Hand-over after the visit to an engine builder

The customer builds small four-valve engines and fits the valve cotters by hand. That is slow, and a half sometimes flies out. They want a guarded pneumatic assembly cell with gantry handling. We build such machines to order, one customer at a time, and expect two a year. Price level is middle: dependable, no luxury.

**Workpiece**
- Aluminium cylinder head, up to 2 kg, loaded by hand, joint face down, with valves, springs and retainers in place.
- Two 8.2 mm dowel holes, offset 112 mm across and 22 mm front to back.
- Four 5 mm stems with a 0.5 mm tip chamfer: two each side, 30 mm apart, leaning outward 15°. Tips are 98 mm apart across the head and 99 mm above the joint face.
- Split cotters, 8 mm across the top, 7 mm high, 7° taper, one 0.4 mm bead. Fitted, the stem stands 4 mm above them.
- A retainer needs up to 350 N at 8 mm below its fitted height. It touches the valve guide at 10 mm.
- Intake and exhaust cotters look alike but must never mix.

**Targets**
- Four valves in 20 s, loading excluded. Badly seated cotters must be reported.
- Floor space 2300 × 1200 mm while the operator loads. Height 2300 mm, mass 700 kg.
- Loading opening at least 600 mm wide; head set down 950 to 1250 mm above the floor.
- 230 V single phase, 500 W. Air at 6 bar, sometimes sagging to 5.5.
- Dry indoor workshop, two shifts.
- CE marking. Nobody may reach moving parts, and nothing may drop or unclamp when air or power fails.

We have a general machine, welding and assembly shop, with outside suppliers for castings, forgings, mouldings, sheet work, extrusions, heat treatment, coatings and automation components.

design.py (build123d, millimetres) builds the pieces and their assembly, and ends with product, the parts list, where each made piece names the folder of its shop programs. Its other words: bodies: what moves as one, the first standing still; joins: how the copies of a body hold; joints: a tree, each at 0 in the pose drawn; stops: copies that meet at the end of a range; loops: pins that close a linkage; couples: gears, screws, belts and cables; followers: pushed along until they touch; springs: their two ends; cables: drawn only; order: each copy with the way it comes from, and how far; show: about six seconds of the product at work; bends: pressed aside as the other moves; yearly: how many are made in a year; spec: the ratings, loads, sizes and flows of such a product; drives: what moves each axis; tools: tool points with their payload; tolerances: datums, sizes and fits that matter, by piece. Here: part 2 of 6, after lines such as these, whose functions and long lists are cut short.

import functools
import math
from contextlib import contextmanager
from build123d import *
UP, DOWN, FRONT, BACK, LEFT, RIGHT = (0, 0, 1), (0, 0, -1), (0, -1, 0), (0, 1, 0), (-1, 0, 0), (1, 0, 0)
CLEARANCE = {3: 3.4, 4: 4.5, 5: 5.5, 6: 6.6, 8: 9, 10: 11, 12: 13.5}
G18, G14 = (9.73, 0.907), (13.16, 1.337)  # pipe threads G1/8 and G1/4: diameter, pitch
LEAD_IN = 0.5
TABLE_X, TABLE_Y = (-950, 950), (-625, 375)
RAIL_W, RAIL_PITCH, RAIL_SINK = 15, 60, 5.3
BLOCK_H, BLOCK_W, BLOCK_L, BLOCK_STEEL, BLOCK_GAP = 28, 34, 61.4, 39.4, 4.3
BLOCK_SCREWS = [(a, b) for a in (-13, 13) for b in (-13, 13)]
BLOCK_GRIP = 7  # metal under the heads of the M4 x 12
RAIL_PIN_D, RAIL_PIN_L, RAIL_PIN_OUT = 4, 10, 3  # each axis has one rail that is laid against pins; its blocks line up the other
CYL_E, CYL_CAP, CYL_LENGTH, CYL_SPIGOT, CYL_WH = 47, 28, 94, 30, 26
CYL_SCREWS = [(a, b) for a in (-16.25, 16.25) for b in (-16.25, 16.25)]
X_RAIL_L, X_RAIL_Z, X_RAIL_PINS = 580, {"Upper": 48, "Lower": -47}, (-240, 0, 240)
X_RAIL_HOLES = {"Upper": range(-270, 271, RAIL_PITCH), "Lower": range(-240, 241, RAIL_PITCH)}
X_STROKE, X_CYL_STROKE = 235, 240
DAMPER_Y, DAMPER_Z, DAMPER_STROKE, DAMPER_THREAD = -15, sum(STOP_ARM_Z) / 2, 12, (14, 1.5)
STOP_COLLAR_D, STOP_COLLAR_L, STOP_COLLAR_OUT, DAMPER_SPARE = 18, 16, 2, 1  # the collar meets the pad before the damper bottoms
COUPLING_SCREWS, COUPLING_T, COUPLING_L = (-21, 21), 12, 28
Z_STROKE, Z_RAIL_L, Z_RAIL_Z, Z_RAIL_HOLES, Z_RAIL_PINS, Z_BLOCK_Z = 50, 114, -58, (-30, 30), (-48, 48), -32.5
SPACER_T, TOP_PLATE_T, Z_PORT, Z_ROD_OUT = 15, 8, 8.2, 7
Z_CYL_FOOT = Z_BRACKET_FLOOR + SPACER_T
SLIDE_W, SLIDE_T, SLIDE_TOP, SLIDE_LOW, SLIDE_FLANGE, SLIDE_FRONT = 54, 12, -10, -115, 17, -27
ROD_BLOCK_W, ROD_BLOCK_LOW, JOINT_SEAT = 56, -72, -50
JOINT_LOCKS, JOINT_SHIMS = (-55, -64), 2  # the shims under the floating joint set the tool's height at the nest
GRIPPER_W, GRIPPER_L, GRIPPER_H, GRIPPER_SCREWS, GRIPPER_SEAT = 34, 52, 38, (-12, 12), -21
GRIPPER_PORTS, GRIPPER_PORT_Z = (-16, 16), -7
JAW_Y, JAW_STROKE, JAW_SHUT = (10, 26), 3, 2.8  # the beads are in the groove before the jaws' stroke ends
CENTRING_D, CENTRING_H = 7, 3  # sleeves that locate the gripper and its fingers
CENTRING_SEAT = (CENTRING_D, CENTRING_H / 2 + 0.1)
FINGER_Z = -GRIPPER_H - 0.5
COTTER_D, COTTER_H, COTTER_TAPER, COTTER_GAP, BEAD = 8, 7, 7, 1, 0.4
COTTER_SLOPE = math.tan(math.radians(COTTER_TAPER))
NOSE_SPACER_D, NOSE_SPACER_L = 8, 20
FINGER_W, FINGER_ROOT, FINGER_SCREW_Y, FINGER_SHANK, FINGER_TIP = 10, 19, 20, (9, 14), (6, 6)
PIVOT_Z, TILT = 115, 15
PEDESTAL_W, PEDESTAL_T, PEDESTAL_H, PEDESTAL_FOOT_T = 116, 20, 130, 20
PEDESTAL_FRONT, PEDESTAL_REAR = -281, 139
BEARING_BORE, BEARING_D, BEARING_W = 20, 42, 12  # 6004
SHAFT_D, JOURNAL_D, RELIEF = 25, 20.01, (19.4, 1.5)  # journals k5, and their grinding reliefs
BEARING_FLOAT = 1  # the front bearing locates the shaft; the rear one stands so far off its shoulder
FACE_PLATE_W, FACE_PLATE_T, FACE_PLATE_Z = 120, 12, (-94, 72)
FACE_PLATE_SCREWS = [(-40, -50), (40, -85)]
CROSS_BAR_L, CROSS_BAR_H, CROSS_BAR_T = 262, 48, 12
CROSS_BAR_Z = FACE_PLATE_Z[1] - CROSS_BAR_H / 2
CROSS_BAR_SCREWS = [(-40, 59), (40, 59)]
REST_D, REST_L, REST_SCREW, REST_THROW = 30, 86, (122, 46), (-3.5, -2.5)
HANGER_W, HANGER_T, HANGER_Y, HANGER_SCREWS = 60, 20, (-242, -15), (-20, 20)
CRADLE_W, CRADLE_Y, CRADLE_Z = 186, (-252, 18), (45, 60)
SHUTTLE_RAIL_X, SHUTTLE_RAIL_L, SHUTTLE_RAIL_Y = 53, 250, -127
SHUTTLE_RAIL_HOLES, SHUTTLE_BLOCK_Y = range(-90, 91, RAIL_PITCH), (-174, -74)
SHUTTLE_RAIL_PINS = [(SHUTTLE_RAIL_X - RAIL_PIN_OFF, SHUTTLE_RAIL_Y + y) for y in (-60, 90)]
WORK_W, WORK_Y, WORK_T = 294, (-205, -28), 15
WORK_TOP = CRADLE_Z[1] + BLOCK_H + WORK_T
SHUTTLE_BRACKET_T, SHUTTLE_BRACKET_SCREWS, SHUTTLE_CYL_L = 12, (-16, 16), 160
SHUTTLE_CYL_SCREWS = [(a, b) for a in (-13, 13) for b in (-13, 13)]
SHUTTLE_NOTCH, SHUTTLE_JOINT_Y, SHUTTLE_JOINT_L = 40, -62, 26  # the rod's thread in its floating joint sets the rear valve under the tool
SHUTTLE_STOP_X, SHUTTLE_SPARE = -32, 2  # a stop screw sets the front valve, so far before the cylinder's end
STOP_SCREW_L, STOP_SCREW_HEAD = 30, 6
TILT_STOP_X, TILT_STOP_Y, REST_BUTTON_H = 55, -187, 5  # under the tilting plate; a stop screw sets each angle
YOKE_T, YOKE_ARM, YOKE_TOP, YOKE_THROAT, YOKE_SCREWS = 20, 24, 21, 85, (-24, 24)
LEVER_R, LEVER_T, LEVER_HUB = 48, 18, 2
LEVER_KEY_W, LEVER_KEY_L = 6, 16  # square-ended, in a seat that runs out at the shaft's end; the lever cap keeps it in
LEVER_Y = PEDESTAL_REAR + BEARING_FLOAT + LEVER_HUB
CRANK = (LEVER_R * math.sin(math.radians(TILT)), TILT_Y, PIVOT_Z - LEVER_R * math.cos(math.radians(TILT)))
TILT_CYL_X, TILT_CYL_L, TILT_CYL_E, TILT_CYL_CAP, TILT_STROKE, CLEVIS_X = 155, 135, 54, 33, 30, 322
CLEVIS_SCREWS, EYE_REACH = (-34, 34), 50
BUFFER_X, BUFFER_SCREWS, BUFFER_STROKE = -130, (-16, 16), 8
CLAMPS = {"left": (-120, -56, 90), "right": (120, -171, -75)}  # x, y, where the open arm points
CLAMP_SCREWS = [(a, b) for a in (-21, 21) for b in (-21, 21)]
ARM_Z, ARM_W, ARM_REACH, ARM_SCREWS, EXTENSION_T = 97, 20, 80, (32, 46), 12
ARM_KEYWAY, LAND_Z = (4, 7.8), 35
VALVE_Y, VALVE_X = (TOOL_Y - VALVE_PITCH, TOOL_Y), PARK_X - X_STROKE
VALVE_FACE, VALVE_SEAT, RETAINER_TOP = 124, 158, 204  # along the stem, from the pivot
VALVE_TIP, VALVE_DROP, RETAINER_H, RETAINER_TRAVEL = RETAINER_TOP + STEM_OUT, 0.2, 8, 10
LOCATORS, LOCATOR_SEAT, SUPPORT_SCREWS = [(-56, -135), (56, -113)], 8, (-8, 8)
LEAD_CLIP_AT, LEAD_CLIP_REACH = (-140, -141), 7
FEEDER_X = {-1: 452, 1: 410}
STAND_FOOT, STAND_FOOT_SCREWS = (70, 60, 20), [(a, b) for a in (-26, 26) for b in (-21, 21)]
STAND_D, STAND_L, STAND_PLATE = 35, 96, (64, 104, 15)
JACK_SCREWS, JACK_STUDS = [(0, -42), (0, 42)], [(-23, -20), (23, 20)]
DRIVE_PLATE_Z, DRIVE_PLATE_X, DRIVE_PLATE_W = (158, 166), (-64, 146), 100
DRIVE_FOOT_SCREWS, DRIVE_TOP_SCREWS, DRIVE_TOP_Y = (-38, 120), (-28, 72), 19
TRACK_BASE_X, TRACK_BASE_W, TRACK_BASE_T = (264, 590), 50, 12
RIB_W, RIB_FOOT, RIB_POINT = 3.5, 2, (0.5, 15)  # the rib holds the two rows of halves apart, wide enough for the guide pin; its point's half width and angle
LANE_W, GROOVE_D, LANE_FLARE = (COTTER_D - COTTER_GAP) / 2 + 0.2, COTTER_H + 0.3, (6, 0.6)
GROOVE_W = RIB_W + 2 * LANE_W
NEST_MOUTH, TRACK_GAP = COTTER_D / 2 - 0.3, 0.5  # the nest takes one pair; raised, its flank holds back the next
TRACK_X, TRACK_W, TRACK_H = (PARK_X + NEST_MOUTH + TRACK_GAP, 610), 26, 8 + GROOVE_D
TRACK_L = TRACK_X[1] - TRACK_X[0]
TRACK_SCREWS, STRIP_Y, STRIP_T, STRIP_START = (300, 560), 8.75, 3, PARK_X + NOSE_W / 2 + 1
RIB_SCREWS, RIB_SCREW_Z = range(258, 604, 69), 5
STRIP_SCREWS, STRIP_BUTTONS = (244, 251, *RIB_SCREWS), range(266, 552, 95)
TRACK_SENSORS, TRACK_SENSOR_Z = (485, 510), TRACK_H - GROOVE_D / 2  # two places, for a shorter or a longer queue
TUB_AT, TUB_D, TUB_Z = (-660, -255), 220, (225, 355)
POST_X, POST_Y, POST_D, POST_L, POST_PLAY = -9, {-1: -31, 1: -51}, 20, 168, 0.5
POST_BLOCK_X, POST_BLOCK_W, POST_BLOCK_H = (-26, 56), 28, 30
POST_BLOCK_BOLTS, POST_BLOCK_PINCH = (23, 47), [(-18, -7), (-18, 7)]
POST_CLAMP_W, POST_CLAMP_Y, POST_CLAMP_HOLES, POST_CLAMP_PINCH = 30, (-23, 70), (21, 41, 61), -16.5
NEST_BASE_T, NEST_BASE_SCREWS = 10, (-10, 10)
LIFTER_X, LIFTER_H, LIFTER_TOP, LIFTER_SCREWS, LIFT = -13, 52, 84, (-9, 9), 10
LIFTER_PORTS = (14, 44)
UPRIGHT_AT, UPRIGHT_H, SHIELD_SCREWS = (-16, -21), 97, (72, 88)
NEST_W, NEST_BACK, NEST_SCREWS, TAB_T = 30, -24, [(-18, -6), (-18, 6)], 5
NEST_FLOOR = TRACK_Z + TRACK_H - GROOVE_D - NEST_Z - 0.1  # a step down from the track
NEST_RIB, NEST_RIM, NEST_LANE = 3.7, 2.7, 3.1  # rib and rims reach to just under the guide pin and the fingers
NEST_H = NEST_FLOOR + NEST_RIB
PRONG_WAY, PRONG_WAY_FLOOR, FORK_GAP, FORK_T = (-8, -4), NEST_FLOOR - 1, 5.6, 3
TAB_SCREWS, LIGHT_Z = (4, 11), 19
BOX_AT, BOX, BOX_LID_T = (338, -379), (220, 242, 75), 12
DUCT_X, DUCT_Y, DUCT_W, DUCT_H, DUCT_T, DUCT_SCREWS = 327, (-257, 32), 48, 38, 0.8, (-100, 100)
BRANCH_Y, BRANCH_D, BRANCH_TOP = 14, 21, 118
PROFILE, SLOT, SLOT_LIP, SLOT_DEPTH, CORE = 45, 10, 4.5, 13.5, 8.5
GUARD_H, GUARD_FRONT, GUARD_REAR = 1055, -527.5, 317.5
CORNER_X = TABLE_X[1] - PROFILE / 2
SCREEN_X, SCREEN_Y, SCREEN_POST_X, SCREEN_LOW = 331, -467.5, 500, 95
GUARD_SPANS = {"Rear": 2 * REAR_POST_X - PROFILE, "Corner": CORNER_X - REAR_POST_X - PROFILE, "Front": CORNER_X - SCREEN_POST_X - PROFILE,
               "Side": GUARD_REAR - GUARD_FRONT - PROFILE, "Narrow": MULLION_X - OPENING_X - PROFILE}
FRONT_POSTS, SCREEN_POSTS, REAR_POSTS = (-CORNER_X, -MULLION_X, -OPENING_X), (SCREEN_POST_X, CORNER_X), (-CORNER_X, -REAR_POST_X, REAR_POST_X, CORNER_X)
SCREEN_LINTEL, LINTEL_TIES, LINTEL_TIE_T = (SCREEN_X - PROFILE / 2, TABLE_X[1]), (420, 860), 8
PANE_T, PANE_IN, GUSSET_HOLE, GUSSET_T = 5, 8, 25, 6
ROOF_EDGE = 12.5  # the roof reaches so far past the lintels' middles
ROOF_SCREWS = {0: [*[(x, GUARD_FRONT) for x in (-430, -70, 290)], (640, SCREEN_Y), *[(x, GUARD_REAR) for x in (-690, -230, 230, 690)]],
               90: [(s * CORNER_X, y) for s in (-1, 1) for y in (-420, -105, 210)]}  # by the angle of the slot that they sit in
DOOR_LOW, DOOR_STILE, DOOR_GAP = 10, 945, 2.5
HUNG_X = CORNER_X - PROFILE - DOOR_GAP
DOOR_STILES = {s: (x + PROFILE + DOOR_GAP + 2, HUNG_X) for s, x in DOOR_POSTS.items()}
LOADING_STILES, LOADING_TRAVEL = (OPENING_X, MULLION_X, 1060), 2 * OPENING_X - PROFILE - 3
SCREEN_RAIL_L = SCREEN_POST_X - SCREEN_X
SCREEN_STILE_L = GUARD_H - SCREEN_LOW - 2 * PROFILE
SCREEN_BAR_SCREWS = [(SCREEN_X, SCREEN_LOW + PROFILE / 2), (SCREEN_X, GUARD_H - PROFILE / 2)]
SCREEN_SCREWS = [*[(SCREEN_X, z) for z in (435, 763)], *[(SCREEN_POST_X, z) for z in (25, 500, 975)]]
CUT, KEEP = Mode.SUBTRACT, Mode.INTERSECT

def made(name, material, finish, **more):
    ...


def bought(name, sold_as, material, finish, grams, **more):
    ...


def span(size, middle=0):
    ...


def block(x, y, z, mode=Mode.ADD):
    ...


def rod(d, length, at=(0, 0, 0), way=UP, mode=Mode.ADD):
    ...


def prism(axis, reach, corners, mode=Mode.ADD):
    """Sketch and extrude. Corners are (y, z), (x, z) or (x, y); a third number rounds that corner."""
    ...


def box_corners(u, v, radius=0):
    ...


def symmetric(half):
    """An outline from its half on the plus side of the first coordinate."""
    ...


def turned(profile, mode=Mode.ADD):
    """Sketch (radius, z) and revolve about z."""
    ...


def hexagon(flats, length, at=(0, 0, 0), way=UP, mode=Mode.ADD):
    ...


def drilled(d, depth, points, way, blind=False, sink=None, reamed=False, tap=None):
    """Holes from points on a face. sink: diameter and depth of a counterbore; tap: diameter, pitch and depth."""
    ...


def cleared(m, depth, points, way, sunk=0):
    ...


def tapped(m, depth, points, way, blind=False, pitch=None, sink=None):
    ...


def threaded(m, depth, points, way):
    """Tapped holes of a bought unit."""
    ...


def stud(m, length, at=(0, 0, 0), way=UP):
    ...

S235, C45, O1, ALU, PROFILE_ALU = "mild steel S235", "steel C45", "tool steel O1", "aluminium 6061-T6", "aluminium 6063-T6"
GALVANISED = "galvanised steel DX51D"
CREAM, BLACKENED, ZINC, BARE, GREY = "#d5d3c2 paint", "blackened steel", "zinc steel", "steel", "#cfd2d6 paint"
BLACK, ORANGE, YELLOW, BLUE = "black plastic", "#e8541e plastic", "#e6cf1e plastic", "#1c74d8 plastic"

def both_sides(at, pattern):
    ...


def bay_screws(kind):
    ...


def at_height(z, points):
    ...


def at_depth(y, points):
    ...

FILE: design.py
@made("Pedestal", S235, CREAM)
def make_pedestal():
    low = PEDESTAL_FOOT_T - PIVOT_Z
    with BuildPart() as pedestal:
        prism("y", (0, PEDESTAL_T), symmetric([(PEDESTAL_W / 2, low), (PEDESTAL_W / 2, low + PEDESTAL_H - 25), (PEDESTAL_W / 2 - 25, low + PEDESTAL_H)]))
        drilled(BEARING_D - 6, PEDESTAL_T, [(0, 0, 0)], BACK)
        drilled(BEARING_D, BEARING_W, [(0, 0, 0)], BACK, blind=True, reamed=True)  # seat H7 of a 6004
        tapped(6, PEDESTAL_T, at_depth(0, FACE_PLATE_SCREWS), BACK)
    return pedestal.part


@made("Face plate", C45, BLACKENED)
def make_face_plate():
    with BuildPart() as plate:
        block(span(FACE_PLATE_W), (-FACE_PLATE_T, 0), FACE_PLATE_Z)
        drilled(29, FACE_PLATE_T, [(0, 0, 0)], FRONT)
        cleared(6, FACE_PLATE_T, at_depth(0, FACE_PLATE_SCREWS), FRONT)
        cleared(8, FACE_PLATE_T, at_depth(0, CROSS_BAR_SCREWS), FRONT)
    return plate.part


@made("Cross bar", C45, BLACKENED)
def make_cross_bar():
    half, (low, top) = CROSS_BAR_L / 2, span(CROSS_BAR_H, CROSS_BAR_Z)
    with BuildPart() as bar:
        prism("y", (-CROSS_BAR_T, 0), symmetric([(half - 12, low), (half, low + 12), (half, top - 12), (half - 12, top)]))
        tapped(8, CROSS_BAR_T, at_depth(0, CROSS_BAR_SCREWS), FRONT)
        cleared(6, CROSS_BAR_T, at_depth(0, both_sides((0, 0), [REST_SCREW])), FRONT)
    return bar.part


def bar_profile(d, length, edge=1):
    return [(0, 0), (d / 2 - edge, 0), (d / 2, edge), (d / 2, length - edge), (d / 2 - edge, length), (0, length)]


@made("Rest bar", C45, BARE)
def make_rest_bar():
    with BuildPart() as bar:
        turned(bar_profile(REST_D, REST_L))
        tapped(6, 15, [(math.hypot(*REST_THROW), 0, 0)], UP, blind=True)  # off centre: turning the bar sets its height
    return bar.part


SHAFT_END = LEVER_Y + LEVER_T - PEDESTAL_FRONT - 1
SHAFT_BODY = (BEARING_W, PEDESTAL_REAR + BEARING_FLOAT - PEDESTAL_FRONT - BEARING_W)
SHAFT_PROFILE = [(0, 1), (BEARING_BORE / 2 - LEAD_IN, 1), (JOURNAL_D / 2, 1 + LEAD_IN), (JOURNAL_D / 2, SHAFT_BODY[0]),
                 (SHAFT_D / 2 - LEAD_IN, SHAFT_BODY[0]), (SHAFT_D / 2 - 0.015, SHAFT_BODY[0] + LEAD_IN),
                 (SHAFT_D / 2 - 0.015, SHAFT_BODY[1] - LEAD_IN), (SHAFT_D / 2 - LEAD_IN, SHAFT_BODY[1]),
                 (JOURNAL_D / 2, SHAFT_BODY[1]), (JOURNAL_D / 2, SHAFT_END - LEAD_IN), (BEARING_BORE / 2 - LEAD_IN, SHAFT_END), (0, SHAFT_END)]
KEYS = [*[(y - PEDESTAL_FRONT, 8, 18, SHAFT_D / 2 - 4) for y in HANGER_Y],  # seats to DIN 6885: place, width, length, floor
        (SHAFT_END - LEVER_KEY_L / 2, LEVER_KEY_W, LEVER_KEY_L + LEVER_KEY_W, BEARING_BORE / 2 - 3.5)]
HANGER_KEYWAY, LEVER_KEYWAY = (8, SHAFT_D / 2 + 3.3), (LEVER_KEY_W, BEARING_BORE / 2 + 2.8)


@made("Tilt shaft", C45, BARE)
def make_tilt_shaft():
    with BuildPart() as shaft:
        turned(SHAFT_PROFILE)
        for s, z in zip((-1, 1), SHAFT_BODY):
            turned(box_corners((RELIEF[0] / 2, SHAFT_D / 2), sorted((z, z + s * RELIEF[1]))), CUT)
        for z, width, length, floor in KEYS:
            with BuildSketch(Plane.XZ.offset(floor)):
                with Locations((0, z)):
                    SlotOverall(length, width, rotation=90)
            extrude(amount=6, mode=CUT)
        tapped(6, 15, [(0, 0, 1)], UP, blind=True)
        tapped(6, 15, [(0, 0, SHAFT_END)], DOWN, blind=True)
    return shaft.part


PIVOT_CAP_L = FACE_PLATE_T + 5
PIVOT_CAP_PROFILE = [(0, 0), (13, 0), (13, FACE_PLATE_T + 1), (15, FACE_PLATE_T + 1), (15, PIVOT_CAP_L - LEAD_IN), (15 - LEAD_IN, PIVOT_CAP_L), (0, PIVOT_CAP_L)]


@made("Pivot cap", C45, BARE)
def make_pivot_cap():
    with BuildPart() as cap:
        turned(PIVOT_CAP_PROFILE)
        cleared(6, PIVOT_CAP_L, [(0, 0, 0)], UP)
    return cap.part


@made("Lever cap", C45, BARE)
def make_lever_cap():
    with BuildPart() as cap:
        rod(30, 4)
        cleared(6, 4, [(0, 0, 4)], DOWN)
    return cap.part


@made("Hanger", C45, BLACKENED)
def make_hanger():
    with BuildPart() as hanger:
        prism("y", span(HANGER_T), symmetric([(14, -26), (HANGER_W / 2, -10), (HANGER_W / 2, CRADLE_Z[0])]))
        drilled(SHAFT_D, HANGER_T, [(0, -HANGER_T / 2, 0)], BACK, reamed=True)
        block(span(HANGER_KEYWAY[0]), span(HANGER_T), (0, HANGER_KEYWAY[1]), CUT)
        tapped(8, 16, [(x, 0, CRADLE_Z[0]) for x in HANGER_SCREWS], DOWN, blind=True)
        tapped(6, 15, [(0, 0, -26)], UP)
    return hanger.part


@made("Tilt lever", C45, BLACKENED)
def make_tilt_lever():
    with BuildPart() as lever:
        prism("y", (0, LEVER_T), symmetric([(12, -LEVER_R - 13, 8), (22, 20, 14)]))
        drilled(BEARING_BORE, LEVER_T, [(0, 0, 0)], BACK, reamed=True)
        block(span(LEVER_KEYWAY[0]), (0, LEVER_T), (0, LEVER_KEYWAY[1]), CUT)
        tapped(10, LEVER_T, [(0, 0, -LEVER_R)], BACK)
    return lever.part


@made("Clevis", C45, BLACKENED)
def make_clevis():
    top = CRANK[2] + 14
    with BuildPart() as clevis:
        prism("x", span(30), symmetric([(45, 0), (45, 15), (20, 15, 5.5), (20, top), (8.2, top), (8.2, CRANK[2] - 22, 5.5)]))
        cleared(8, 15, [(0, y, 0) for y in CLEVIS_SCREWS], UP)
        drilled(12, 12, [(0, 20, CRANK[2])], FRONT, reamed=True)
        tapped(10, 12, [(0, -20, CRANK[2])], BACK)
    return clevis.part


@made("Buffer stand", C45, BLACKENED)
def make_buffer_stand():
    with BuildPart() as stand:
        prism("x", span(20), symmetric([(25, 0), (25, CRANK[2] + 8), (13, CRANK[2] + 20)]))
        tapped(20, 20, [(10, 0, CRANK[2])], LEFT, pitch=1.5)
        tapped(8, 16, [(0, y, 0) for y in BUFFER_SCREWS], UP, blind=True)
    return stand.part


def tilted(x, z):
    """Where a point of the cradle stands over the table when its right side is down."""
    at = Vector(x, 0, z).rotate(Axis.Y, TILT)
    return at.X, PIVOT_Z + at.Z


@made("Stop yoke", S235, BLACKENED)
def make_stop_yoke():  # its arms lean with the two stop screws
    lean = math.tan(math.radians(TILT))
    inner, outer = (tilted(x, YOKE_TOP) for x in span(YOKE_ARM, TILT_STOP_X))
    x, z = tilted(TILT_STOP_X, YOKE_TOP)
    with BuildPart() as yoke:
        prism("y", span(YOKE_T), symmetric([(outer[0] - outer[1] * lean, 0), outer, inner, (inner[0] - (inner[1] - YOKE_THROAT) * lean, YOKE_THROAT, 11)]))
        for s in (-1, 1):
            tapped(10, 24, [(s * x, 0, z)], Vector(DOWN).rotate(Axis.Y, s * TILT), blind=True, pitch=1)
        tapped(8, 16, [(u, 0, 0) for u in YOKE_SCREWS], UP, blind=True)
    return yoke.part


@made("Tilting plate", ALU, "aluminium")
def make_tilting_plate():
    half, t = CRADLE_W / 2, CRADLE_Z[1] - CRADLE_Z[0]
    with BuildPart() as plate:
        prism("z", (-t, 0), symmetric([(half - 24, CRADLE_Y[0]), (half, CRADLE_Y[0] + 18), (half, CRADLE_Y[1])]))
        cleared(8, t, [(x, y, 0) for x in HANGER_SCREWS for y in HANGER_Y], DOWN, sunk=8)
        tapped(4, t, [(s * SHUTTLE_RAIL_X, SHUTTLE_RAIL_Y + y, 0) for s in (-1, 1) for y in SHUTTLE_RAIL_HOLES], DOWN)
        drilled(RAIL_PIN_D, t, at_height(0, SHUTTLE_RAIL_PINS), DOWN, reamed=True)
        tapped(6, t, [(x, TILT_STOP_Y, 0) for x in span(2 * TILT_STOP_X)], DOWN)
        cleared(6, t, [(x, CRADLE_Y[1] - SHUTTLE_BRACKET_T / 2, 0) for x in SHUTTLE_BRACKET_SCREWS], DOWN)
    return plate.part


@made("Shuttle bracket", ALU, "aluminium")
def make_shuttle_bracket():
    low = -BLOCK_H - WORK_T / 2
    with BuildPart() as bracket:
        block((SHUTTLE_STOP_X - 12, 24), (-SHUTTLE_BRACKET_T, 0), (low, 20))
        tapped(10, SHUTTLE_BRACKET_T, [(SHUTTLE_STOP_X, -SHUTTLE_BRACKET_T, 0)], BACK, pitch=1)
        drilled(14, SHUTTLE_BRACKET_T, [(0, -SHUTTLE_BRACKET_T, 0)], BACK)
        cleared(5, SHUTTLE_BRACKET_T, at_depth(-SHUTTLE_BRACKET_T, SHUTTLE_CYL_SCREWS), BACK, sunk=5.5)  # ISO 21287, bore 25
        tapped(6, 12, [(x, -SHUTTLE_BRACKET_T / 2, low) for x in SHUTTLE_BRACKET_SCREWS], UP, blind=True)
    return bracket.part


SHUTTLE_SCREWS = [(s * SHUTTLE_RAIL_X + a, y + b) for s in (-1, 1) for y in SHUTTLE_BLOCK_Y for a, b in BLOCK_SCREWS]
PRESENCE_AT = (-84, -120)  # the sensor's face is 1.3 from the workpiece


@made("Work plate", C45, BLACKENED)
def make_work_plate():
    half, (front, back) = WORK_W / 2, WORK_Y
    with BuildPart() as plate:
        prism("z", (-WORK_T, 0), [(-half + 28, front), (half, front), (half, back), *symmetric([(SHUTTLE_NOTCH / 2, back), (SHUTTLE_NOTCH / 2, SHUTTLE_JOINT_Y, 5)]),
                                  (-half, back), (-half, front + 22)])
        cleared(4, WORK_T, at_height(0, SHUTTLE_SCREWS), DOWN, sunk=WORK_T - BLOCK_GRIP)
        tapped(5, WORK_T, [(x + a, y + b, 0) for x, y, _ in CLAMPS.values() for a, b in CLAMP_SCREWS], DOWN)
        tapped(4, 10, [(*PRESENCE_AT, 0), (*LEAD_CLIP_AT, 0), *[(x, y, 0) for x in SUPPORT_SCREWS for y in VALVE_Y]], DOWN, blind=True)
        drilled(CLEARANCE[5], WORK_T, at_height(0, LOCATORS), DOWN, sink=(8, LOCATOR_SEAT))
        tapped(6, WORK_T, [(84, y, 0) for y in (-160, -80)], DOWN)  # spare holes
        tapped(5, 10, [(x, front, -WORK_T / 2) for x in span(30)], BACK, blind=True)
        tapped(8, 15, [(0, SHUTTLE_JOINT_Y, -WORK_T / 2)], FRONT, blind=True)
    return plate.part


@made("Valve support", "acetal (POM)", "white plastic")
def make_valve_support():  # its roof lies just under two valves, and takes the guide pin's push
    def roof(x):
        return x, (VALVE_FACE - VALVE_DROP - x * math.sin(math.radians(TILT))) / math.cos(math.radians(TILT)) - WORK_TOP
    with BuildPart() as support:
        prism("y", span(16), symmetric([(37, 0), roof(37), roof(17)]))
        cleared(4, roof(17)[1], [(x, 0, roof(17)[1]) for x in SUPPORT_SCREWS], DOWN, sunk=roof(17)[1] - 12)
    return support.part


@made("Clamp arm", C45, BLACKENED)
def make_clamp_arm():
    with BuildPart() as arm:
        block((-11, ARM_SCREWS[1] + 8), span(ARM_W), (0, ARM_W))
        drilled(12, ARM_W, [(0, 0, 0)], UP, reamed=True)
        block((0, ARM_KEYWAY[1]), span(ARM_KEYWAY[0]), (0, ARM_W), CUT)  # keyway for the rod's key
        cleared(5, ARM_W, [(x, 0, ARM_W) for x in ARM_SCREWS], DOWN, sunk=6)
    return arm.part


@made("Arm extension", C45, BARE)
def make_arm_extension():
    with BuildPart() as extension:
        prism("z", (-EXTENSION_T, 0), [(25, -ARM_W / 2), (ARM_REACH + 10, -ARM_W / 2, 6), (ARM_REACH + 10, ARM_W / 2, 6), (25, ARM_W / 2)])
        tapped(5, EXTENSION_T, [(x, 0, 0) for x in ARM_SCREWS], DOWN)
        tapped(10, EXTENSION_T, [(ARM_REACH, 0, 0)], DOWN)
    return extension.part


# ---------------------------------------------------------------- feeders and nests
@made("Stand foot", ALU, "aluminium")
def make_stand_foot():
    length, width, t = STAND_FOOT
    with BuildPart() as foot:
        block(span(length), span(width), (0, t))
        cleared(6, t, at_height(0, STAND_FOOT_SCREWS), UP)
        cleared(8, t, [(0, 0, 0)], UP, sunk=9)
    return foot.part


def stand_post(length):
    with BuildPart() as post:
        turned(bar_profile(STAND_D, length))
        tapped(8, 18, [(0, 0, 0)], UP, blind=True)
        tapped(8, 18, [(0, 0, length)], DOWN, blind=True)
    return post.part


@made("Stand post", C45, ZINC)
def make_stand_post():
    return stand_post(STAND_L)


@made("Tub post", C45, ZINC)
def make_tub_post():
    return stand_post(TUB_Z[0] - STAND_FOOT[2])


@made("Stand plate", ALU, "aluminium")
def make_stand_plate():
    length, width, t = STAND_PLATE
    with BuildPart() as plate:
        block(span(length), span(width), (-t, 0))
        cleared(8, t, [(0, 0, 0)], DOWN, sunk=9)
        tapped(8, t, at_height(0, JACK_SCREWS + JACK_STUDS), DOWN)
    return plate.part


@made("Drive plate", S235, ZINC)
def make_drive_plate():
    t = DRIVE_PLATE_Z[1] - DRIVE_PLATE_Z[0]
    with BuildPart() as plate:
        prism("z", (-t, 0), box_corners(DRIVE_PLATE_X, span(DRIVE_PLATE_W), 2))
        cleared(8, t, at_height(0, JACK_SCREWS + JACK_STUDS), DOWN)
        cleared(6, t, [(x, 0, 0) for x in DRIVE_FOOT_SCREWS], DOWN)
    return plate.part


def on_track(xs, ys, z):
    """Points in the frame of a track, whose nose is at x = 0."""
    return [(x - TRACK_X[0], y, z) for x in xs for y in ys]


@made("Track base", ALU, "aluminium")
def make_track_base():
    with BuildPart() as base:
        block([x - TRACK_X[0] for x in TRACK_BASE_X], span(TRACK_BASE_W), (-TRACK_BASE_T, 0))
        cleared(5, TRACK_BASE_T, on_track([x + u for x in FEEDER_X.values() for u in DRIVE_TOP_SCREWS], span(2 * DRIVE_TOP_Y), -TRACK_BASE_T), UP)
        cleared(4, TRACK_BASE_T, on_track(TRACK_SCREWS, span(2 * STRIP_Y), -TRACK_BASE_T), UP, sunk=6)
    return base.part


@made("Track", C45, BLACKENED)
def make_track():
    wall, (flare_l, flare) = GROOVE_W / 2, LANE_FLARE
    with BuildPart() as track:
        block((0, TRACK_L), span(TRACK_W), (0, TRACK_H))
        for s in (-1, 1):
            prism("z", (TRACK_H - GROOVE_D, TRACK_H), [(0, 0), (TRACK_L, 0), (TRACK_L, s * (wall + flare)), (TRACK_L - flare_l, s * wall), (0, s * wall)], CUT)
            tapped(4, TRACK_W / 2 - wall, on_track(TRACK_SENSORS, [s * TRACK_W / 2], TRACK_SENSOR_Z), (0, -s, 0))
        block((0, TRACK_L), span(RIB_W + 0.05), (RIB_FOOT, TRACK_H), CUT)  # the cross screws draw this slot shut on the rib
        tapped(3, 6, on_track((*STRIP_SCREWS, *STRIP_BUTTONS), span(2 * STRIP_Y), TRACK_H), DOWN, blind=True)
        tapped(4, 7.5, on_track(TRACK_SCREWS, span(2 * STRIP_Y), 0), UP, blind=True)
        tapped(3, TRACK_W, on_track(RIB_SCREWS, [-TRACK_W / 2], RIB_SCREW_Z), BACK, sink=(CLEARANCE[3], 18))
    return track.part


@made("Track rib", C45, BLACKENED)
def make_track_rib():  # a row of halves runs on each side, their flats against it; drawn lying flat
    half, (point, angle), high = RIB_W / 2, RIB_POINT, (RIB_FOOT, TRACK_H)
    with BuildPart() as rib:
        block((0, TRACK_L), high, span(RIB_W))
        for s in (-1, 1):
            prism("y", high, [(TRACK_L, s * point), (TRACK_L, s * half), (TRACK_L - (half - point) / math.tan(math.radians(angle)), s * half)], CUT)
        cleared(3, RIB_W, on_track(RIB_SCREWS, [RIB_SCREW_Z], half), DOWN)
    return rib.part


@made("Cover strip", C45, BLACKENED)
def make_cover_strip():
    with BuildPart() as strip:
        block((STRIP_START - TRACK_X[0], TRACK_L), (2 - STRIP_Y, TRACK_W / 2 - STRIP_Y), span(STRIP_T))
        cleared(3, STRIP_T, on_track((*STRIP_SCREWS, *STRIP_BUTTONS), [0], STRIP_T / 2), DOWN)
    return strip.part


SLIT = 1.5


@made("Post foot", C45, BLACKENED)
def make_post_foot():
    top, front = POST_BLOCK_H / 2, -POST_BLOCK_W / 2
    with BuildPart() as foot:
        block(POST_BLOCK_X, span(POST_BLOCK_W), span(POST_BLOCK_H))
        drilled(POST_D, POST_BLOCK_H, [(0, 0, top)], DOWN, reamed=True)
        block((POST_BLOCK_X[0], 0), span(SLIT), span(POST_BLOCK_H), CUT)
        cleared(6, POST_BLOCK_H, [(x, 0, top) for x in POST_BLOCK_BOLTS], DOWN)
        tapped(5, POST_BLOCK_W, at_depth(front, POST_BLOCK_PINCH), BACK, sink=(CLEARANCE[5], -front))
        drilled(6, 6, [(x - 8, front, 0) for x in POST_BLOCK_BOLTS], BACK, blind=True)
    return foot.part


@made("Nest post", C45, ZINC)
def make_nest_post():
    with BuildPart() as post:
        turned(bar_profile(POST_D - 0.03, POST_L - POST_PLAY))
    return post.part


@made("Post clamp", C45, BLACKENED)
def make_post_clamp():
    half = POST_CLAMP_W / 2
    with BuildPart() as clamp:
        block(span(POST_CLAMP_W), POST_CLAMP_Y, (-POST_CLAMP_W, 0))
        drilled(POST_D, POST_CLAMP_W, [(0, 0, -POST_CLAMP_W)], UP, reamed=True)
        block(span(SLIT), (POST_CLAMP_Y[0], 0), (-POST_CLAMP_W, 0), CUT)
        cleared(5, POST_CLAMP_W, [(0, y, -POST_CLAMP_W) for y in POST_CLAMP_HOLES], UP, sunk=14)
        tapped(5, POST_CLAMP_W, [(half, POST_CLAMP_PINCH, -half)], LEFT, sink=(CLEARANCE[5], half))
    return clamp.part


@made("Nest base", ALU, "aluminium")
def make_nest_base():
    with BuildPart() as base:
        block((-32, 10), span(54), (0, NEST_BASE_T))
        tapped(5, NEST_BASE_T, [(POST_X, y, 0) for y in NEST_BASE_SCREWS], UP)
        cleared(4, NEST_BASE_T, [*[(LIFTER_X + x, 0, 0) for x in LIFTER_SCREWS], *[(UPRIGHT_AT[0], s * UPRIGHT_AT[1], 0) for s in (-1, 1)]], UP, sunk=5)
    return base.part


@made("Nest upright", ALU, "aluminium")
def make_nest_upright():
    with BuildPart() as upright:
        block(span(14), span(10), (0, UPRIGHT_H))
        tapped(4, 9, [(0, 0, 0)], UP, blind=True)
        tapped(3, 10, [(0, -5, z) for z in SHIELD_SCREWS], BACK)
    return upright.part


@made("Nest shield", "acrylic", "clear")
def make_nest_shield():
    with BuildPart() as shield:
        prism("y", span(3), box_corners((-32, 6), (60, 112), 3))  # the inner edge leaves room for the tilted swing clamps
        cleared(3, 3, [(0, -1.5, z) for z in SHIELD_SCREWS], BACK)
    return shield.part


# From the mouth along the rib and back along the rim; both lead in
NEST_WAY = [(NEST_MOUTH, RIB_W / 2 - 0.25), (NEST_MOUTH - 0.7, RIB_W / 2), (PRONG_WAY[0] + 1, RIB_W / 2),
            (PRONG_WAY[0] + 1, RIB_W / 2 + NEST_LANE), (1, RIB_W / 2 + NEST_LANE), (NEST_MOUTH, GROOVE_W / 2)]

@made("Nest", O1, BLACKENED)
def make_nest():  # each half stands in a lane of its own, between the rib and a rim
    with BuildPart() as nest:
        block((NEST_BACK, NEST_MOUTH), span(NEST_W), (0, NEST_H))
        block(PRONG_WAY, span(NEST_W), (PRONG_WAY_FLOOR, NEST_H), CUT)
        for s in (-1, 1):
            block((PRONG_WAY[0], NEST_MOUTH), (s * RIB_W / 2, s * NEST_W / 2), (NEST_FLOOR + NEST_RIM, NEST_H), CUT)
            prism("z", (NEST_FLOOR, NEST_H), [(x, s * y) for x, y in NEST_WAY], CUT)
            tapped(3, 6, [(0, s * NEST_W / 2, z) for z in TAB_SCREWS], (0, -s, 0), blind=True)
        cleared(4, NEST_H, at_height(NEST_H, NEST_SCREWS), DOWN)
    return nest.part


@made("Nest stop", C45, BLACKENED)
def make_nest_stop():  # each tine stops a half at its top, where the queue pushes, so that it can't topple; a prong passes between them
    r, beside = COTTER_D / 2 - (COTTER_H - NEST_RIB - FORK_T) * COTTER_SLOPE, (FORK_GAP - RIB_W + COTTER_GAP) / 2
    with BuildPart() as stop:
        block((NEST_BACK, -math.sqrt(r ** 2 - beside ** 2)), span(22), (0, FORK_T))
        block((PRONG_WAY[0], 0), span(FORK_GAP), (0, FORK_T), CUT)
        cleared(4, FORK_T, at_height(FORK_T, NEST_SCREWS), DOWN)
    return stop.part


@made("Sensor tab", ALU, "aluminium")
def make_sensor_tab():
    with BuildPart() as tab:
        block(span(16), (0, TAB_T), (0, 28))
        cleared(3, TAB_T, [(0, 0, z) for z in TAB_SCREWS], BACK)
        tapped(4, TAB_T, [(0, 0, LIGHT_Z)], BACK)
    return tab.part


def channel(width, height):
    half, t = width / 2, DUCT_T
    prism("y", span(DUCT_Y[1] - DUCT_Y[0]), symmetric([(half, 0, 2 * t), (half, height), (half - t, height), (half - t, t, t)]))


@made("Duct", GALVANISED, ZINC)
def make_duct():
    with BuildPart() as duct:
        channel(DUCT_W, DUCT_H)
        cleared(5, DUCT_T, [(0, y, DUCT_T) for y in DUCT_SCREWS], DOWN)
    return duct.part


DUCT_LID_W, DUCT_LID_H = DUCT_W + 2 * DUCT_T - 0.3, 12


@made("Duct lid", GALVANISED, ZINC, flexible=True)
def make_duct_lid():
    with BuildPart() as lid:
        channel(DUCT_LID_W, DUCT_LID_H)
        drilled(BRANCH_D, DUCT_T, [(0, BRANCH_Y - sum(DUCT_Y) / 2, 0)], UP)
    return lid.part


# ---------------------------------------------------------------- guard
def quarter_turns(corners):
    return [[(u * c - v * s, u * s + v * c, *r) for u, v, *r in corners] for c, s in ((1, 0), (0, 1), (-1, 0), (0, -1))]


FACE, LIP, FLOOR = PROFILE / 2, PROFILE / 2 - SLOT_LIP, PROFILE / 2 - SLOT_DEPTH
PROFILE_OUTLINE = sum(quarter_turns([(FACE, FACE, 3), *symmetric([(SLOT / 2, FACE), (SLOT / 2, LIP), (SLOT, LIP), (SLOT, FLOOR + 4), (SLOT - 4, FLOOR)])]), [])
PROFILE_VOIDS = quarter_turns([(13, 13), (20, 13), (20, 20), (13, 20)])


def profile(length, tapped_ends=False, joints=(), sills=()):
    """A length of slotted profile along z, about its middle; cross holes enter its +y face."""
    with BuildPart() as bar:
        prism("z", span(length), PROFILE_OUTLINE)
        for void in PROFILE_VOIDS:
            prism("z", span(length), void, CUT)
        rod(CORE, length, (0, 0, -length / 2), mode=CUT)
        if tapped_ends:
            tapped(10, 26, [(0, 0, length / 2)], DOWN, blind=True)
            tapped(10, 26, [(0, 0, -length / 2)], UP, blind=True)
        if joints:
            cleared(10, PROFILE, [(0, FACE, z) for z in joints], FRONT, sunk=SLOT_DEPTH)
        if sills:
            tapped(8, 2 * FLOOR, [(0, FLOOR, z) for z in sills], FRONT)
    return bar.part


def pane(width, height):
    with BuildPart() as sheet:
        edge = width / 2 + PANE_IN
        prism("y", span(PANE_T), symmetric([(edge, -SLOT_DEPTH), (edge, height - PANE_IN - 1), (edge - 2 * PANE_IN - 1, height + PANE_IN)]))
    return sheet.part


def door_bar(stiles):
    return profile(stiles[-1] - stiles[0] + PROFILE, joints=[x - (stiles[0] + stiles[-1]) / 2 for x in stiles])


@made("Guard post", PROFILE_ALU, "anodised aluminium")
def make_guard_post():
    return profile(GUARD_H, tapped_ends=True)


@made("Front lintel", PROFILE_ALU, "anodised aluminium")
def make_front_lintel():
    return profile(2 * TABLE_X[1], joints=FRONT_POSTS)


@made("Rear lintel", PROFILE_ALU, "anodised aluminium")
def make_rear_lintel():
    return profile(2 * TABLE_X[1], joints=REAR_POSTS)


@made("Screen lintel", PROFILE_ALU, "anodised aluminium")
def make_screen_lintel():
    return profile(SCREEN_LINTEL[1] - SCREEN_LINTEL[0], joints=[x - sum(SCREEN_LINTEL) / 2 for x in SCREEN_POSTS])


@made("Side lintel", PROFILE_ALU, "anodised aluminium")
def make_side_lintel():
    return profile(GUARD_REAR - SCREEN_Y - PROFILE)


@made("Lintel tie", S235, ZINC)
def make_lintel_tie():  # hangs the front lintel's free end on the screen's
    pitch = SCREEN_Y - GUARD_FRONT
    with BuildPart() as tie:
        prism("z", (0, LINTEL_TIE_T), box_corners(span(PROFILE), span(pitch + PROFILE), 4))
        cleared(8, LINTEL_TIE_T, [(0, y, LINTEL_TIE_T) for y in span(pitch)], DOWN)
    return tie.part


@made("Front sill", PROFILE_ALU, "anodised aluminium")
def make_front_sill():
    return profile(GUARD_SPANS["Front"], sills=bay_screws("Front"))


@made("Rear sill", PROFILE_ALU, "anodised aluminium")
def make_rear_sill():
    return profile(GUARD_SPANS["Rear"], sills=bay_screws("Rear"))


@made("Corner sill", PROFILE_ALU, "anodised aluminium")
def make_corner_sill():
    return profile(GUARD_SPANS["Corner"], sills=bay_screws("Corner"))


@made("Side sill", PROFILE_ALU, "anodised aluminium")
def make_side_sill():
    return profile(GUARD_SPANS["Side"], sills=bay_screws("Side"))


@made("Narrow sill", PROFILE_ALU, "anodised aluminium")
def make_narrow_sill():
    return profile(GUARD_SPANS["Narrow"], sills=bay_screws("Narrow"))


@made("Door stile", PROFILE_ALU, "anodised aluminium")
def make_door_stile():
    return profile(DOOR_STILE, tapped_ends=True)


@made("Left door bar", PROFILE_ALU, "anodised aluminium")
def make_left_door_bar():
    return door_bar(DOOR_STILES[-1])


@made("Right door bar", PROFILE_ALU, "anodised aluminium")
def make_right_door_bar():
    return door_bar(DOOR_STILES[1])


@made("Loading door bar", PROFILE_ALU, "anodised aluminium")
def make_loading_door_bar():
    return door_bar(LOADING_STILES)


@made("Screen stile", PROFILE_ALU, "anodised aluminium")
def make_screen_stile():
    return profile(SCREEN_STILE_L, tapped_ends=True)


@made("Screen bar", PROFILE_ALU, "anodised aluminium")
def make_screen_bar():
    return profile(SCREEN_RAIL_L, joints=[FACE - SCREEN_RAIL_L / 2])


@made("Rear pane", "PC", "clear")
def make_rear_pane():
    return pane(GUARD_SPANS["Rear"], GUARD_H - PROFILE)


@made("Front pane", "PC", "clear")
def make_front_pane():
    return pane(GUARD_SPANS["Front"], GUARD_H - PROFILE)


@made("Corner pane", "PC", "clear")
def make_corner_pane():
    return pane(GUARD_SPANS["Corner"], GUARD_H - PROFILE)


@made("Side pane", "PC", "clear")
def make_side_pane():
    return pane(GUARD_SPANS["Side"], GUARD_H - PROFILE)


@made("Narrow pane", "PC", "clear")
def make_narrow_pane():
    return pane(GUARD_SPANS["Narrow"], GUARD_H - PROFILE)


@made("Left door pane", "PC", "clear")
def make_left_door_pane():
    return pane(HUNG_X - DOOR_STILES[-1][0] - PROFILE, DOOR_STILE)


@made("Right door pane", "PC", "clear")
def make_right_door_pane():
    return pane(HUNG_X - DOOR_STILES[1][0] - PROFILE, DOOR_STILE)


@made("Loading door pane", "PC", "clear")
def make_loading_door_pane():
    return pane(LOADING_STILES[2] - LOADING_STILES[1] - PROFILE, DOOR_STILE)


@made("Narrow door pane", "PC", "clear")
def make_narrow_door_pane():
    return pane(GUARD_SPANS["Narrow"], DOOR_STILE)


@made("Roof pane", "PC", "clear")
def make_roof_pane():  # it is notched round the lintel ties, and a corner is cut off under the door lock's cable
    side, front, screen, rear = CORNER_X + ROOF_EDGE, GUARD_FRONT - ROOF_EDGE, SCREEN_Y - ROOF_EDGE, GUARD_REAR + ROOF_EDGE
    back, ((a, b), (c, _)) = SCREEN_Y + FACE + 2, [span(PROFILE + 5, x) for x in LINTEL_TIES]
    with BuildPart() as sheet:
        prism("z", (0, PANE_T), [(-side, rear), (-side, front + 40), (40 - side, front), (a, front), (a, back, 6), (b, back, 6),
                                 (b, screen), (c, screen), (c, back, 6), (side, back), (side, rear)])
        drilled(10, PANE_T, at_height(PANE_T, sum(ROOF_SCREWS.values(), [])), DOWN)
    return sheet.part


@made("Screen pane", "PC", "clear")
def make_screen_pane():  # it is notched over the junction box, and higher where a short key must reach the lid's screw
    left, right, box_side, box_top = SCREEN_X - FACE, SCREEN_POST_X + FACE, BOX_AT[0] + BOX[0] / 2 + 4, BOX[2] + 4
    key_side = box_side - 30
    with BuildPart() as sheet:
        prism("y", (-PANE_T, 0), [(left, box_top), (key_side, box_top), (key_side, SCREEN_LOW, 6), (box_side, SCREEN_LOW, 6),
                                  (box_side, 4), (right, 4), (right, GUARD_H), (left, GUARD_H)])
        drilled(10, PANE_T, at_depth(-PANE_T, SCREEN_SCREWS + SCREEN_BAR_SCREWS), BACK)
    return sheet.part


# ---------------------------------------------------------------- bought: rails, cylinders, grippers
def rail_section(length, play=0.0, mode=Mode.ADD):
    half, waist = RAIL_W / 2 + play, RAIL_W / 2 - 2 + play
    prism("x", span(length), symmetric([(half, 0), (half, 6.8), (waist, 8.7), (waist, 10.2), (half, 12), (half, RAIL_W - 0.8 + play), (half - 0.8, RAIL_W + play)]), mode)


def ball_rail(length, holes):
    with BuildPart() as rail:
        rail_section(length)
        drilled(CLEARANCE[4], RAIL_W, [(x, 0, RAIL_W) for x in holes], DOWN, sink=(7.5, RAIL_SINK))
    return rail.part


@bought("Upper X rail", "profile rail 15, 580 long, 10 holes", "bearing steel", "ground steel", 840)
def make_upper_x_rail():
    return ball_rail(X_RAIL_L, X_RAIL_HOLES["Upper"])


@bought("Lower X rail", "profile rail 15, 580 long, 9 holes", "bearing steel", "ground steel", 840)
def make_lower_x_rail():
    return ball_rail(X_RAIL_L, X_RAIL_HOLES["Lower"])


@bought("Z rail", "profile rail 15, 114 long", "bearing steel", "ground steel", 165)
def make_z_rail():
    return ball_rail(Z_RAIL_L, Z_RAIL_HOLES)


@bought("Shuttle rail", "profile rail 15, 250 long", "bearing steel", "ground steel", 360)
def make_shuttle_rail():
    return ball_rail(SHUTTLE_RAIL_L, SHUTTLE_RAIL_HOLES)


RAIL_BLOCK = "profile rail carriage 15, standard, 11.4 kN"


def ball_returns(mode):
    for y in span(25):
        rod(4, BLOCK_STEEL, (-BLOCK_STEEL / 2, y, 10), RIGHT, mode)


@bought("Rail block", RAIL_BLOCK, "bearing steel", "ground steel", 165)
def make_rail_block():
    with BuildPart() as carriage:
        block(span(BLOCK_STEEL), span(BLOCK_W), (BLOCK_GAP, BLOCK_H))
        rail_section(BLOCK_L, 0.05, CUT)
        ball_returns(CUT)
        threaded(4, 6, at_height(BLOCK_H, BLOCK_SCREWS), DOWN)
    return carriage.part


@bought("Rail block ends", RAIL_BLOCK, "pom", "#b5281e plastic", 16)
def make_rail_block_ends():
    with BuildPart() as seal:
        prism("x", (BLOCK_STEEL / 2, BLOCK_L / 2 - 1.5), box_corners(span(BLOCK_W - 1), (BLOCK_GAP, BLOCK_H - 1), 1.5))
        prism("x", (BLOCK_STEEL / 2, BLOCK_L / 2), symmetric([(10, BLOCK_GAP), (10, 17), (7, 20)]))
        rail_section(BLOCK_L, 0.1, CUT)
        for y, z in ((-13, 14), (13, 14), (0, 23.5)):
            rod(4, 3, (BLOCK_L / 2, y, z), LEFT, CUT)
        mirror(about=Plane.YZ)
        ball_returns(Mode.ADD)
    return seal.part


SWITCH_W, SWITCH_H, SWITCH_L = 5, 4, 24


def barrel(side, z):
    """A profile barrel with a switch slot in each face."""
    prism("z", z, box_corners(span(side), span(side), 6))
    for slot in quarter_turns(box_corners((side / 2 - SWITCH_H, side / 2), span(SWITCH_W))):
        prism("z", z, slot, CUT)


def end_cap(side, z):
    prism("z", z, box_corners(span(side), span(side), 4))


def air_way(y, port, chamber, bore):
    """From a port in the face at y to the end of the bore."""
    inner = math.copysign(bore / 2 - 3, y)
    rod(5, abs(y - inner) + 2, (0, y, port), (0, -y, 0), CUT)
    rod(3, abs(chamber - port), (0, inner, port), (0, 0, chamber - port), CUT)


X_CYLINDER, X_CYL_L = "ISO air cylinder 32 x 240, magnetic piston, cushioned, 483 N at 6 bar", CYL_LENGTH + X_CYL_STROKE
X_PORTS = (-CYL_CAP / 2, CYL_CAP / 2 - X_CYL_L)
X_CUSHIONS = [(6, CYL_E / 2, z + inward) for z, inward in zip(X_PORTS, (-9, 9))]


@bought("X cylinder", X_CYLINDER, "aluminium", "anodised aluminium", 840)
def make_x_cylinder():
    with BuildPart() as body:
        end_cap(CYL_E, (-CYL_CAP, 0))
        barrel(CYL_E - 1, (CYL_CAP - X_CYL_L, -CYL_CAP))
        end_cap(CYL_E, (-X_CYL_L, CYL_CAP - X_CYL_L))
        rod(CYL_SPIGOT, 18)
        rod(32, X_CYL_L - 2 * CYL_CAP, (0, 0, -CYL_CAP), DOWN, CUT)
        rod(12.1, 18 + CYL_CAP, (0, 0, -CYL_CAP), UP, CUT)
        threaded(6, 16, at_height(0, CYL_SCREWS), DOWN)
        threaded(G18, 8, [(0, CYL_E / 2, z) for z in X_PORTS], FRONT)
        for port, chamber in zip(X_PORTS, (-CYL_CAP, CYL_CAP - X_CYL_L)):
            air_way(CYL_E / 2, port, chamber, 32)
        threaded((6, 0.5), 6, X_CUSHIONS, FRONT)
    return body.part


@bought("X cushion screw", X_CYLINDER, "brass", "brass", 1)
def make_x_cushion_screw():
    with BuildPart() as screw:
        stud((6, 0.5), 4.5, (0, 0, -0.5), DOWN)
        hexagon(2.5, 3, way=DOWN, mode=CUT)
    return screw.part


@bought("X piston rod", X_CYLINDER, "chromed steel C45", "chrome", 325)
def make_x_piston_rod():
    with BuildPart() as piston:
        rod(31.9, CYL_LENGTH - 2 * CYL_CAP, (0, 0, CYL_CAP - X_CYL_L))
        rod(12, X_CYL_L - CYL_CAP + CYL_WH, (0, 0, CYL_CAP - X_CYL_L))
        stud((10, 1.25), 22, (0, 0, CYL_WH))
    return piston.part


@bought("X coupling", "floating rod coupling with flange, M10 x 1.25", "steel", "aluminium", 150)
def make_x_coupling():
    with BuildPart() as coupling:
        prism("z", (0, COUPLING_T), box_corners(span(54), span(24), 5))
        rod(24, COUPLING_L - 6)
        hexagon(17, COUPLING_L)
        threaded((10, 1.25), 18, [(0, 0, COUPLING_L)], DOWN)
        cleared(5, COUPLING_T, [(x, 0, 0) for x in COUPLING_SCREWS], UP)
    return coupling.part


Z_CYLINDER = "compact air cylinder 32 x 50, inside thread M8, 483 N at 6 bar"
Z_PORTS = (Z_PORT, CYL_LENGTH - Z_PORT)


@bought("Z cylinder", Z_CYLINDER, "aluminium", "anodised aluminium", 349)
def make_z_cylinder():
    cap = 2 * Z_PORT
    with BuildPart() as body:
        end_cap(CYL_E, (0, cap))
        barrel(CYL_E - 1, (cap, CYL_LENGTH - cap))
        end_cap(CYL_E, (CYL_LENGTH - cap, CYL_LENGTH))
        rod(32, CYL_LENGTH - 2 * cap, (0, 0, cap), mode=CUT)
        rod(12.1, cap, mode=CUT)
        threaded(6, 16, at_height(0, CYL_SCREWS), UP)
        threaded(6, 16, at_height(CYL_LENGTH, CYL_SCREWS), DOWN)
        threaded(G18, 7.5, [(0, -CYL_E / 2, z) for z in Z_PORTS], BACK)
        for port, chamber in zip(Z_PORTS, (cap, CYL_LENGTH - cap)):
            air_way(-CYL_E / 2, port, chamber, 32)
    return body.part


@bought("Z piston rod", Z_CYLINDER, "stainless steel", "stainless steel", 74)
def make_z_piston_rod():
    top = CYL_LENGTH - 2 * Z_PORT
    with BuildPart() as piston:
        rod(31.9, top - 2 * Z_PORT - Z_STROKE, (0, 0, top), DOWN)
        rod(12, top + Z_ROD_OUT, (0, 0, top), DOWN)
        threaded(8, 14, [(0, 0, -Z_ROD_OUT)], UP)
    return piston.part


@bought("Z coupling", "floating joint M8 for compact cylinders", "steel", ZINC, 110)
def make_z_coupling():
    length = Z_CYL_FOOT - Z_ROD_OUT - JOINT_SEAT
    with BuildPart() as joint:
        rod(18, SLIDE_TOP - JOINT_SEAT - 1)
        hexagon(14, length)
        stud(8, 11, (0, 0, length))
        stud(8, 19, way=DOWN)
    return joint.part


@bought("Z shims", "pack of shim rings DIN 988 8 x 14, 2 thick in all", "steel", BARE, 1.6)
def make_z_shims():
    return ring(8.1, 14, JOINT_SHIMS)


def absorber(m, length, bore, stem, stroke):
    """A threaded damper whose nose is at z = 0."""
    with BuildPart() as body:
        stud(m, length, way=DOWN)
        rod(bore, stroke + 6, (0, 0, -8), DOWN, CUT)
        rod(stem + 0.1, 8, way=DOWN, mode=CUT)
    return body.part


def plunger(bore, stem, out):
    with BuildPart() as part:
        rod(bore - 0.1, 6, (0, 0, -8), DOWN)
        rod(stem, 8 + out, (0, 0, -8))
    return part.part


DAMPER, BUFFER = "hydraulic shock absorber M14 x 1.5, stroke 12, 20 J, 10 to 90 kg, with return spring", "hydraulic shock absorber M20 x 1.5, with return spring"
BUFFER_NOSE, BUFFER_OUT = -50, 30


@bought("X damper", DAMPER, "steel", "nickel", 62)
def make_x_damper():
    return absorber(DAMPER_THREAD, 68, 9, 4, DAMPER_STROKE)


@bought("X damper plunger", DAMPER, "steel", "chrome", 5)
def make_x_damper_plunger():
    return plunger(9, 4, DAMPER_STROKE)


@bought("Stop collar", "stop collar M14 x 1.5 for a shock absorber, hardened", "steel", BLACKENED, 13)
def make_stop_collar():
    with BuildPart() as sleeve:
        rod(STOP_COLLAR_D, STOP_COLLAR_L, way=DOWN)
        threaded(DAMPER_THREAD, STOP_COLLAR_L, [(0, 0, 0)], DOWN)
    return sleeve.part


@bought("Stop screw", "stop screw M10 x 1 x 30, hexagon head, both ends hardened", "steel", BLACKENED, 28)
def make_stop_screw():
    with BuildPart() as screw:
        stud((10, 1), STOP_SCREW_L, way=DOWN)
        hexagon(16, STOP_SCREW_HEAD - 1)
        rod(10, STOP_SCREW_HEAD)
    return screw.part


@bought("Rest button", "rest button 13 x 5 with a stud M6, hardened and ground", "steel", BLACKENED, 8)
def make_rest_button():
    with BuildPart() as button:
        stud(6, 12)
        hexagon(13, REST_BUTTON_H, way=DOWN)
    return button.part


@bought("Tilt damper", BUFFER, "steel", BLACKENED, 280)
def make_tilt_damper():
    return absorber((20, 1.5), 165, 14, 8, BUFFER_STROKE)


@bought("Tilt damper plunger", BUFFER, "steel", "chrome", 22)
def make_tilt_damper_plunger():
    return plunger(14, 8, BUFFER_OUT)


@bought("Cylinder switch", "magnetic cylinder switch for a slot, with clamp screw, 24 V PNP, end position sensor", "pa6", BLACK, 3)
def make_cylinder_switch():
    with BuildPart() as switch:
        block((-SWITCH_H, 0), span(SWITCH_W), span(SWITCH_L))
    return switch.part


GRIPPER = "pneumatic parallel gripper: air cylinder of bore 12, jaws geared by rack and pinion, stroke 3, 34 N, with position sensor"


def jaw_section(y, play=0.0, mode=Mode.ADD):
    low = -GRIPPER_H
    prism("y", y, symmetric([(7.5 + play, low - 2), (7.5 + play, low + 6 - play), (10 + play, low + 6 - play), (10 + play, low + 12 + play)]), mode)


@bought("Gripper", GRIPPER, "aluminium", "#5d584c paint", 170)
def make_gripper():
    half, low = GRIPPER_W / 2, -GRIPPER_H
    with BuildPart() as body:
        prism("y", span(GRIPPER_L), symmetric([(half - 4, low), (half, low + 5), (half, 0)]))
        for s in (-1, 1):
            prism("x", span(GRIPPER_W), [(s * 22, 0), (s * GRIPPER_L / 2, 0), (s * GRIPPER_L / 2, -22), (s * 22, -17)], CUT)
            jaw_section((s * (JAW_Y[0] - JAW_STROKE), s * GRIPPER_L / 2), 0.05, CUT)
            block(span(8.2), (s * (JAW_Y[0] - JAW_STROKE), s * (JAW_Y[0] + 8)), (low + 12, low + 20.1), CUT)
            block((s * 4, s * 7.1), (-s * (JAW_Y[0] + JAW_STROKE + 2), s * (JAW_Y[0] + 8)), (low + 13.9, low + 20.1), CUT)
            drilled(3, 2, [(s * half, y, low + 9) for y in span(GRIPPER_L - 10)], (-s, 0, 0))
        drilled(3, 2, [(-half, y, z) for y in span(36) for z in (-4, -9)], RIGHT)
        cleared(4, GRIPPER_H, [(x, 0, low) for x in GRIPPER_SCREWS], UP, sunk=GRIPPER_H + GRIPPER_SEAT)
        drilled(*CENTRING_SEAT, [(x, 0, 0) for x in GRIPPER_SCREWS], DOWN)
        threaded(5, 5, [(half, y, GRIPPER_PORT_Z) for y in GRIPPER_PORTS], LEFT)
    return body.part


@bought("Gripper jaw", GRIPPER, "steel", BLACKENED, 28)
def make_gripper_jaw():
    with BuildPart() as jaw:
        jaw_section(JAW_Y)
        block(span(8), (JAW_Y[0], JAW_Y[0] + 8), (12 - GRIPPER_H, 20 - GRIPPER_H))
        prism("z", (14 - GRIPPER_H, 20 - GRIPPER_H), [(0, JAW_Y[0]), (4.5, JAW_Y[0]), (4.5, -JAW_Y[0] - 1), (7, -JAW_Y[0] - 1), (7, JAW_Y[0] + 8), (0, JAW_Y[0] + 8)])  # rack
        block(span(FINGER_W + 0.1), JAW_Y, (FINGER_Z - 2, FINGER_Z), CUT)
        drilled(*CENTRING_SEAT, [(0, FINGER_SCREW_Y, FINGER_Z)], UP)
        threaded(4, 7, [(0, FINGER_SCREW_Y, FINGER_Z + CENTRING_SEAT[1])], UP)
    return jaw.part


@bought("Centring sleeve", "centring sleeve 7 x 3 for grippers", "stainless steel", "stainless steel", 0.4)
def make_centring_sleeve():
    return ring(5.3, CENTRING_D - 0.02, CENTRING_H)


@bought("Nose spacer", "spacer sleeve 8 x 4.3 x 20, steel, ground", "steel", "ground steel", 5.5)
def make_nose_spacer():  # it stands in the gripper's screw hole, so the press load passes the jaws and their guides
    return ring(4.3, NOSE_SPACER_D - 0.03, NOSE_SPACER_L)


LIFTER = "twin-rod guided air cylinder 2 x 10 bore, stroke 10, 94 N at 6 bar, with position sensor"


@bought("Lift cylinder", LIFTER, "aluminium", "anodised aluminium", 65)
def make_lift_cylinder():
    with BuildPart() as body:
        prism("z", (0, LIFTER_H), box_corners(span(28), span(20), 2))
        for s in (-1, 1):
            block(span(4), (s * 7.5, s * 10), (0, LIFTER_H), CUT)
            rod(10, LIFT + 8, (s * 7, 0, 20), mode=CUT)
            rod(5.1, LIFTER_H, (s * 7, 0, 20), mode=CUT)
        threaded(4, 9, [(x, 0, 0) for x in LIFTER_SCREWS], UP)
        threaded(5, 4.2, [(-14, 0, z) for z in LIFTER_PORTS], RIGHT)
    return body.part


@bought("Lift yoke", LIFTER, "aluminium", "aluminium", 48)
def make_lift_yoke():
    with BuildPart() as yoke:
        block(span(26), span(20), (LIFTER_H + 10, LIFTER_TOP))
        for s in (-1, 1):
            rod(9.9, 8, (s * 7, 0, 20))
            rod(5, LIFTER_H - 10, (s * 7, 0, 20))
        threaded(4, 11, [(x - LIFTER_X, y, LIFTER_TOP) for x, y in NEST_SCREWS], DOWN)
    return yoke.part


TILT_CYLINDER = "ISO air cylinder 40 x 30 with rear eye and long rod, magnetic piston, cushioned, 754 N at 6 bar"
TILT_PORTS = (-TILT_CYL_CAP / 2, TILT_CYL_CAP / 2 - TILT_CYL_L)
EYE_Z = TILT_CYL_X - CRANK[0]


def tie_rods(mode):
    for x, y, _ in box_corners(span(38), span(38)):
        rod(6, TILT_CYL_L, (x, y, 0), DOWN, mode)


@bought("Tilt cylinder", TILT_CYLINDER, "aluminium", "anodised aluminium", 230)
def make_tilt_cylinder():
    with BuildPart() as body:
        barrel(TILT_CYL_E - 1, (TILT_CYL_CAP - TILT_CYL_L, -TILT_CYL_CAP))
        rod(40, TILT_CYL_L, way=DOWN, mode=CUT)
        tie_rods(CUT)
    return body.part
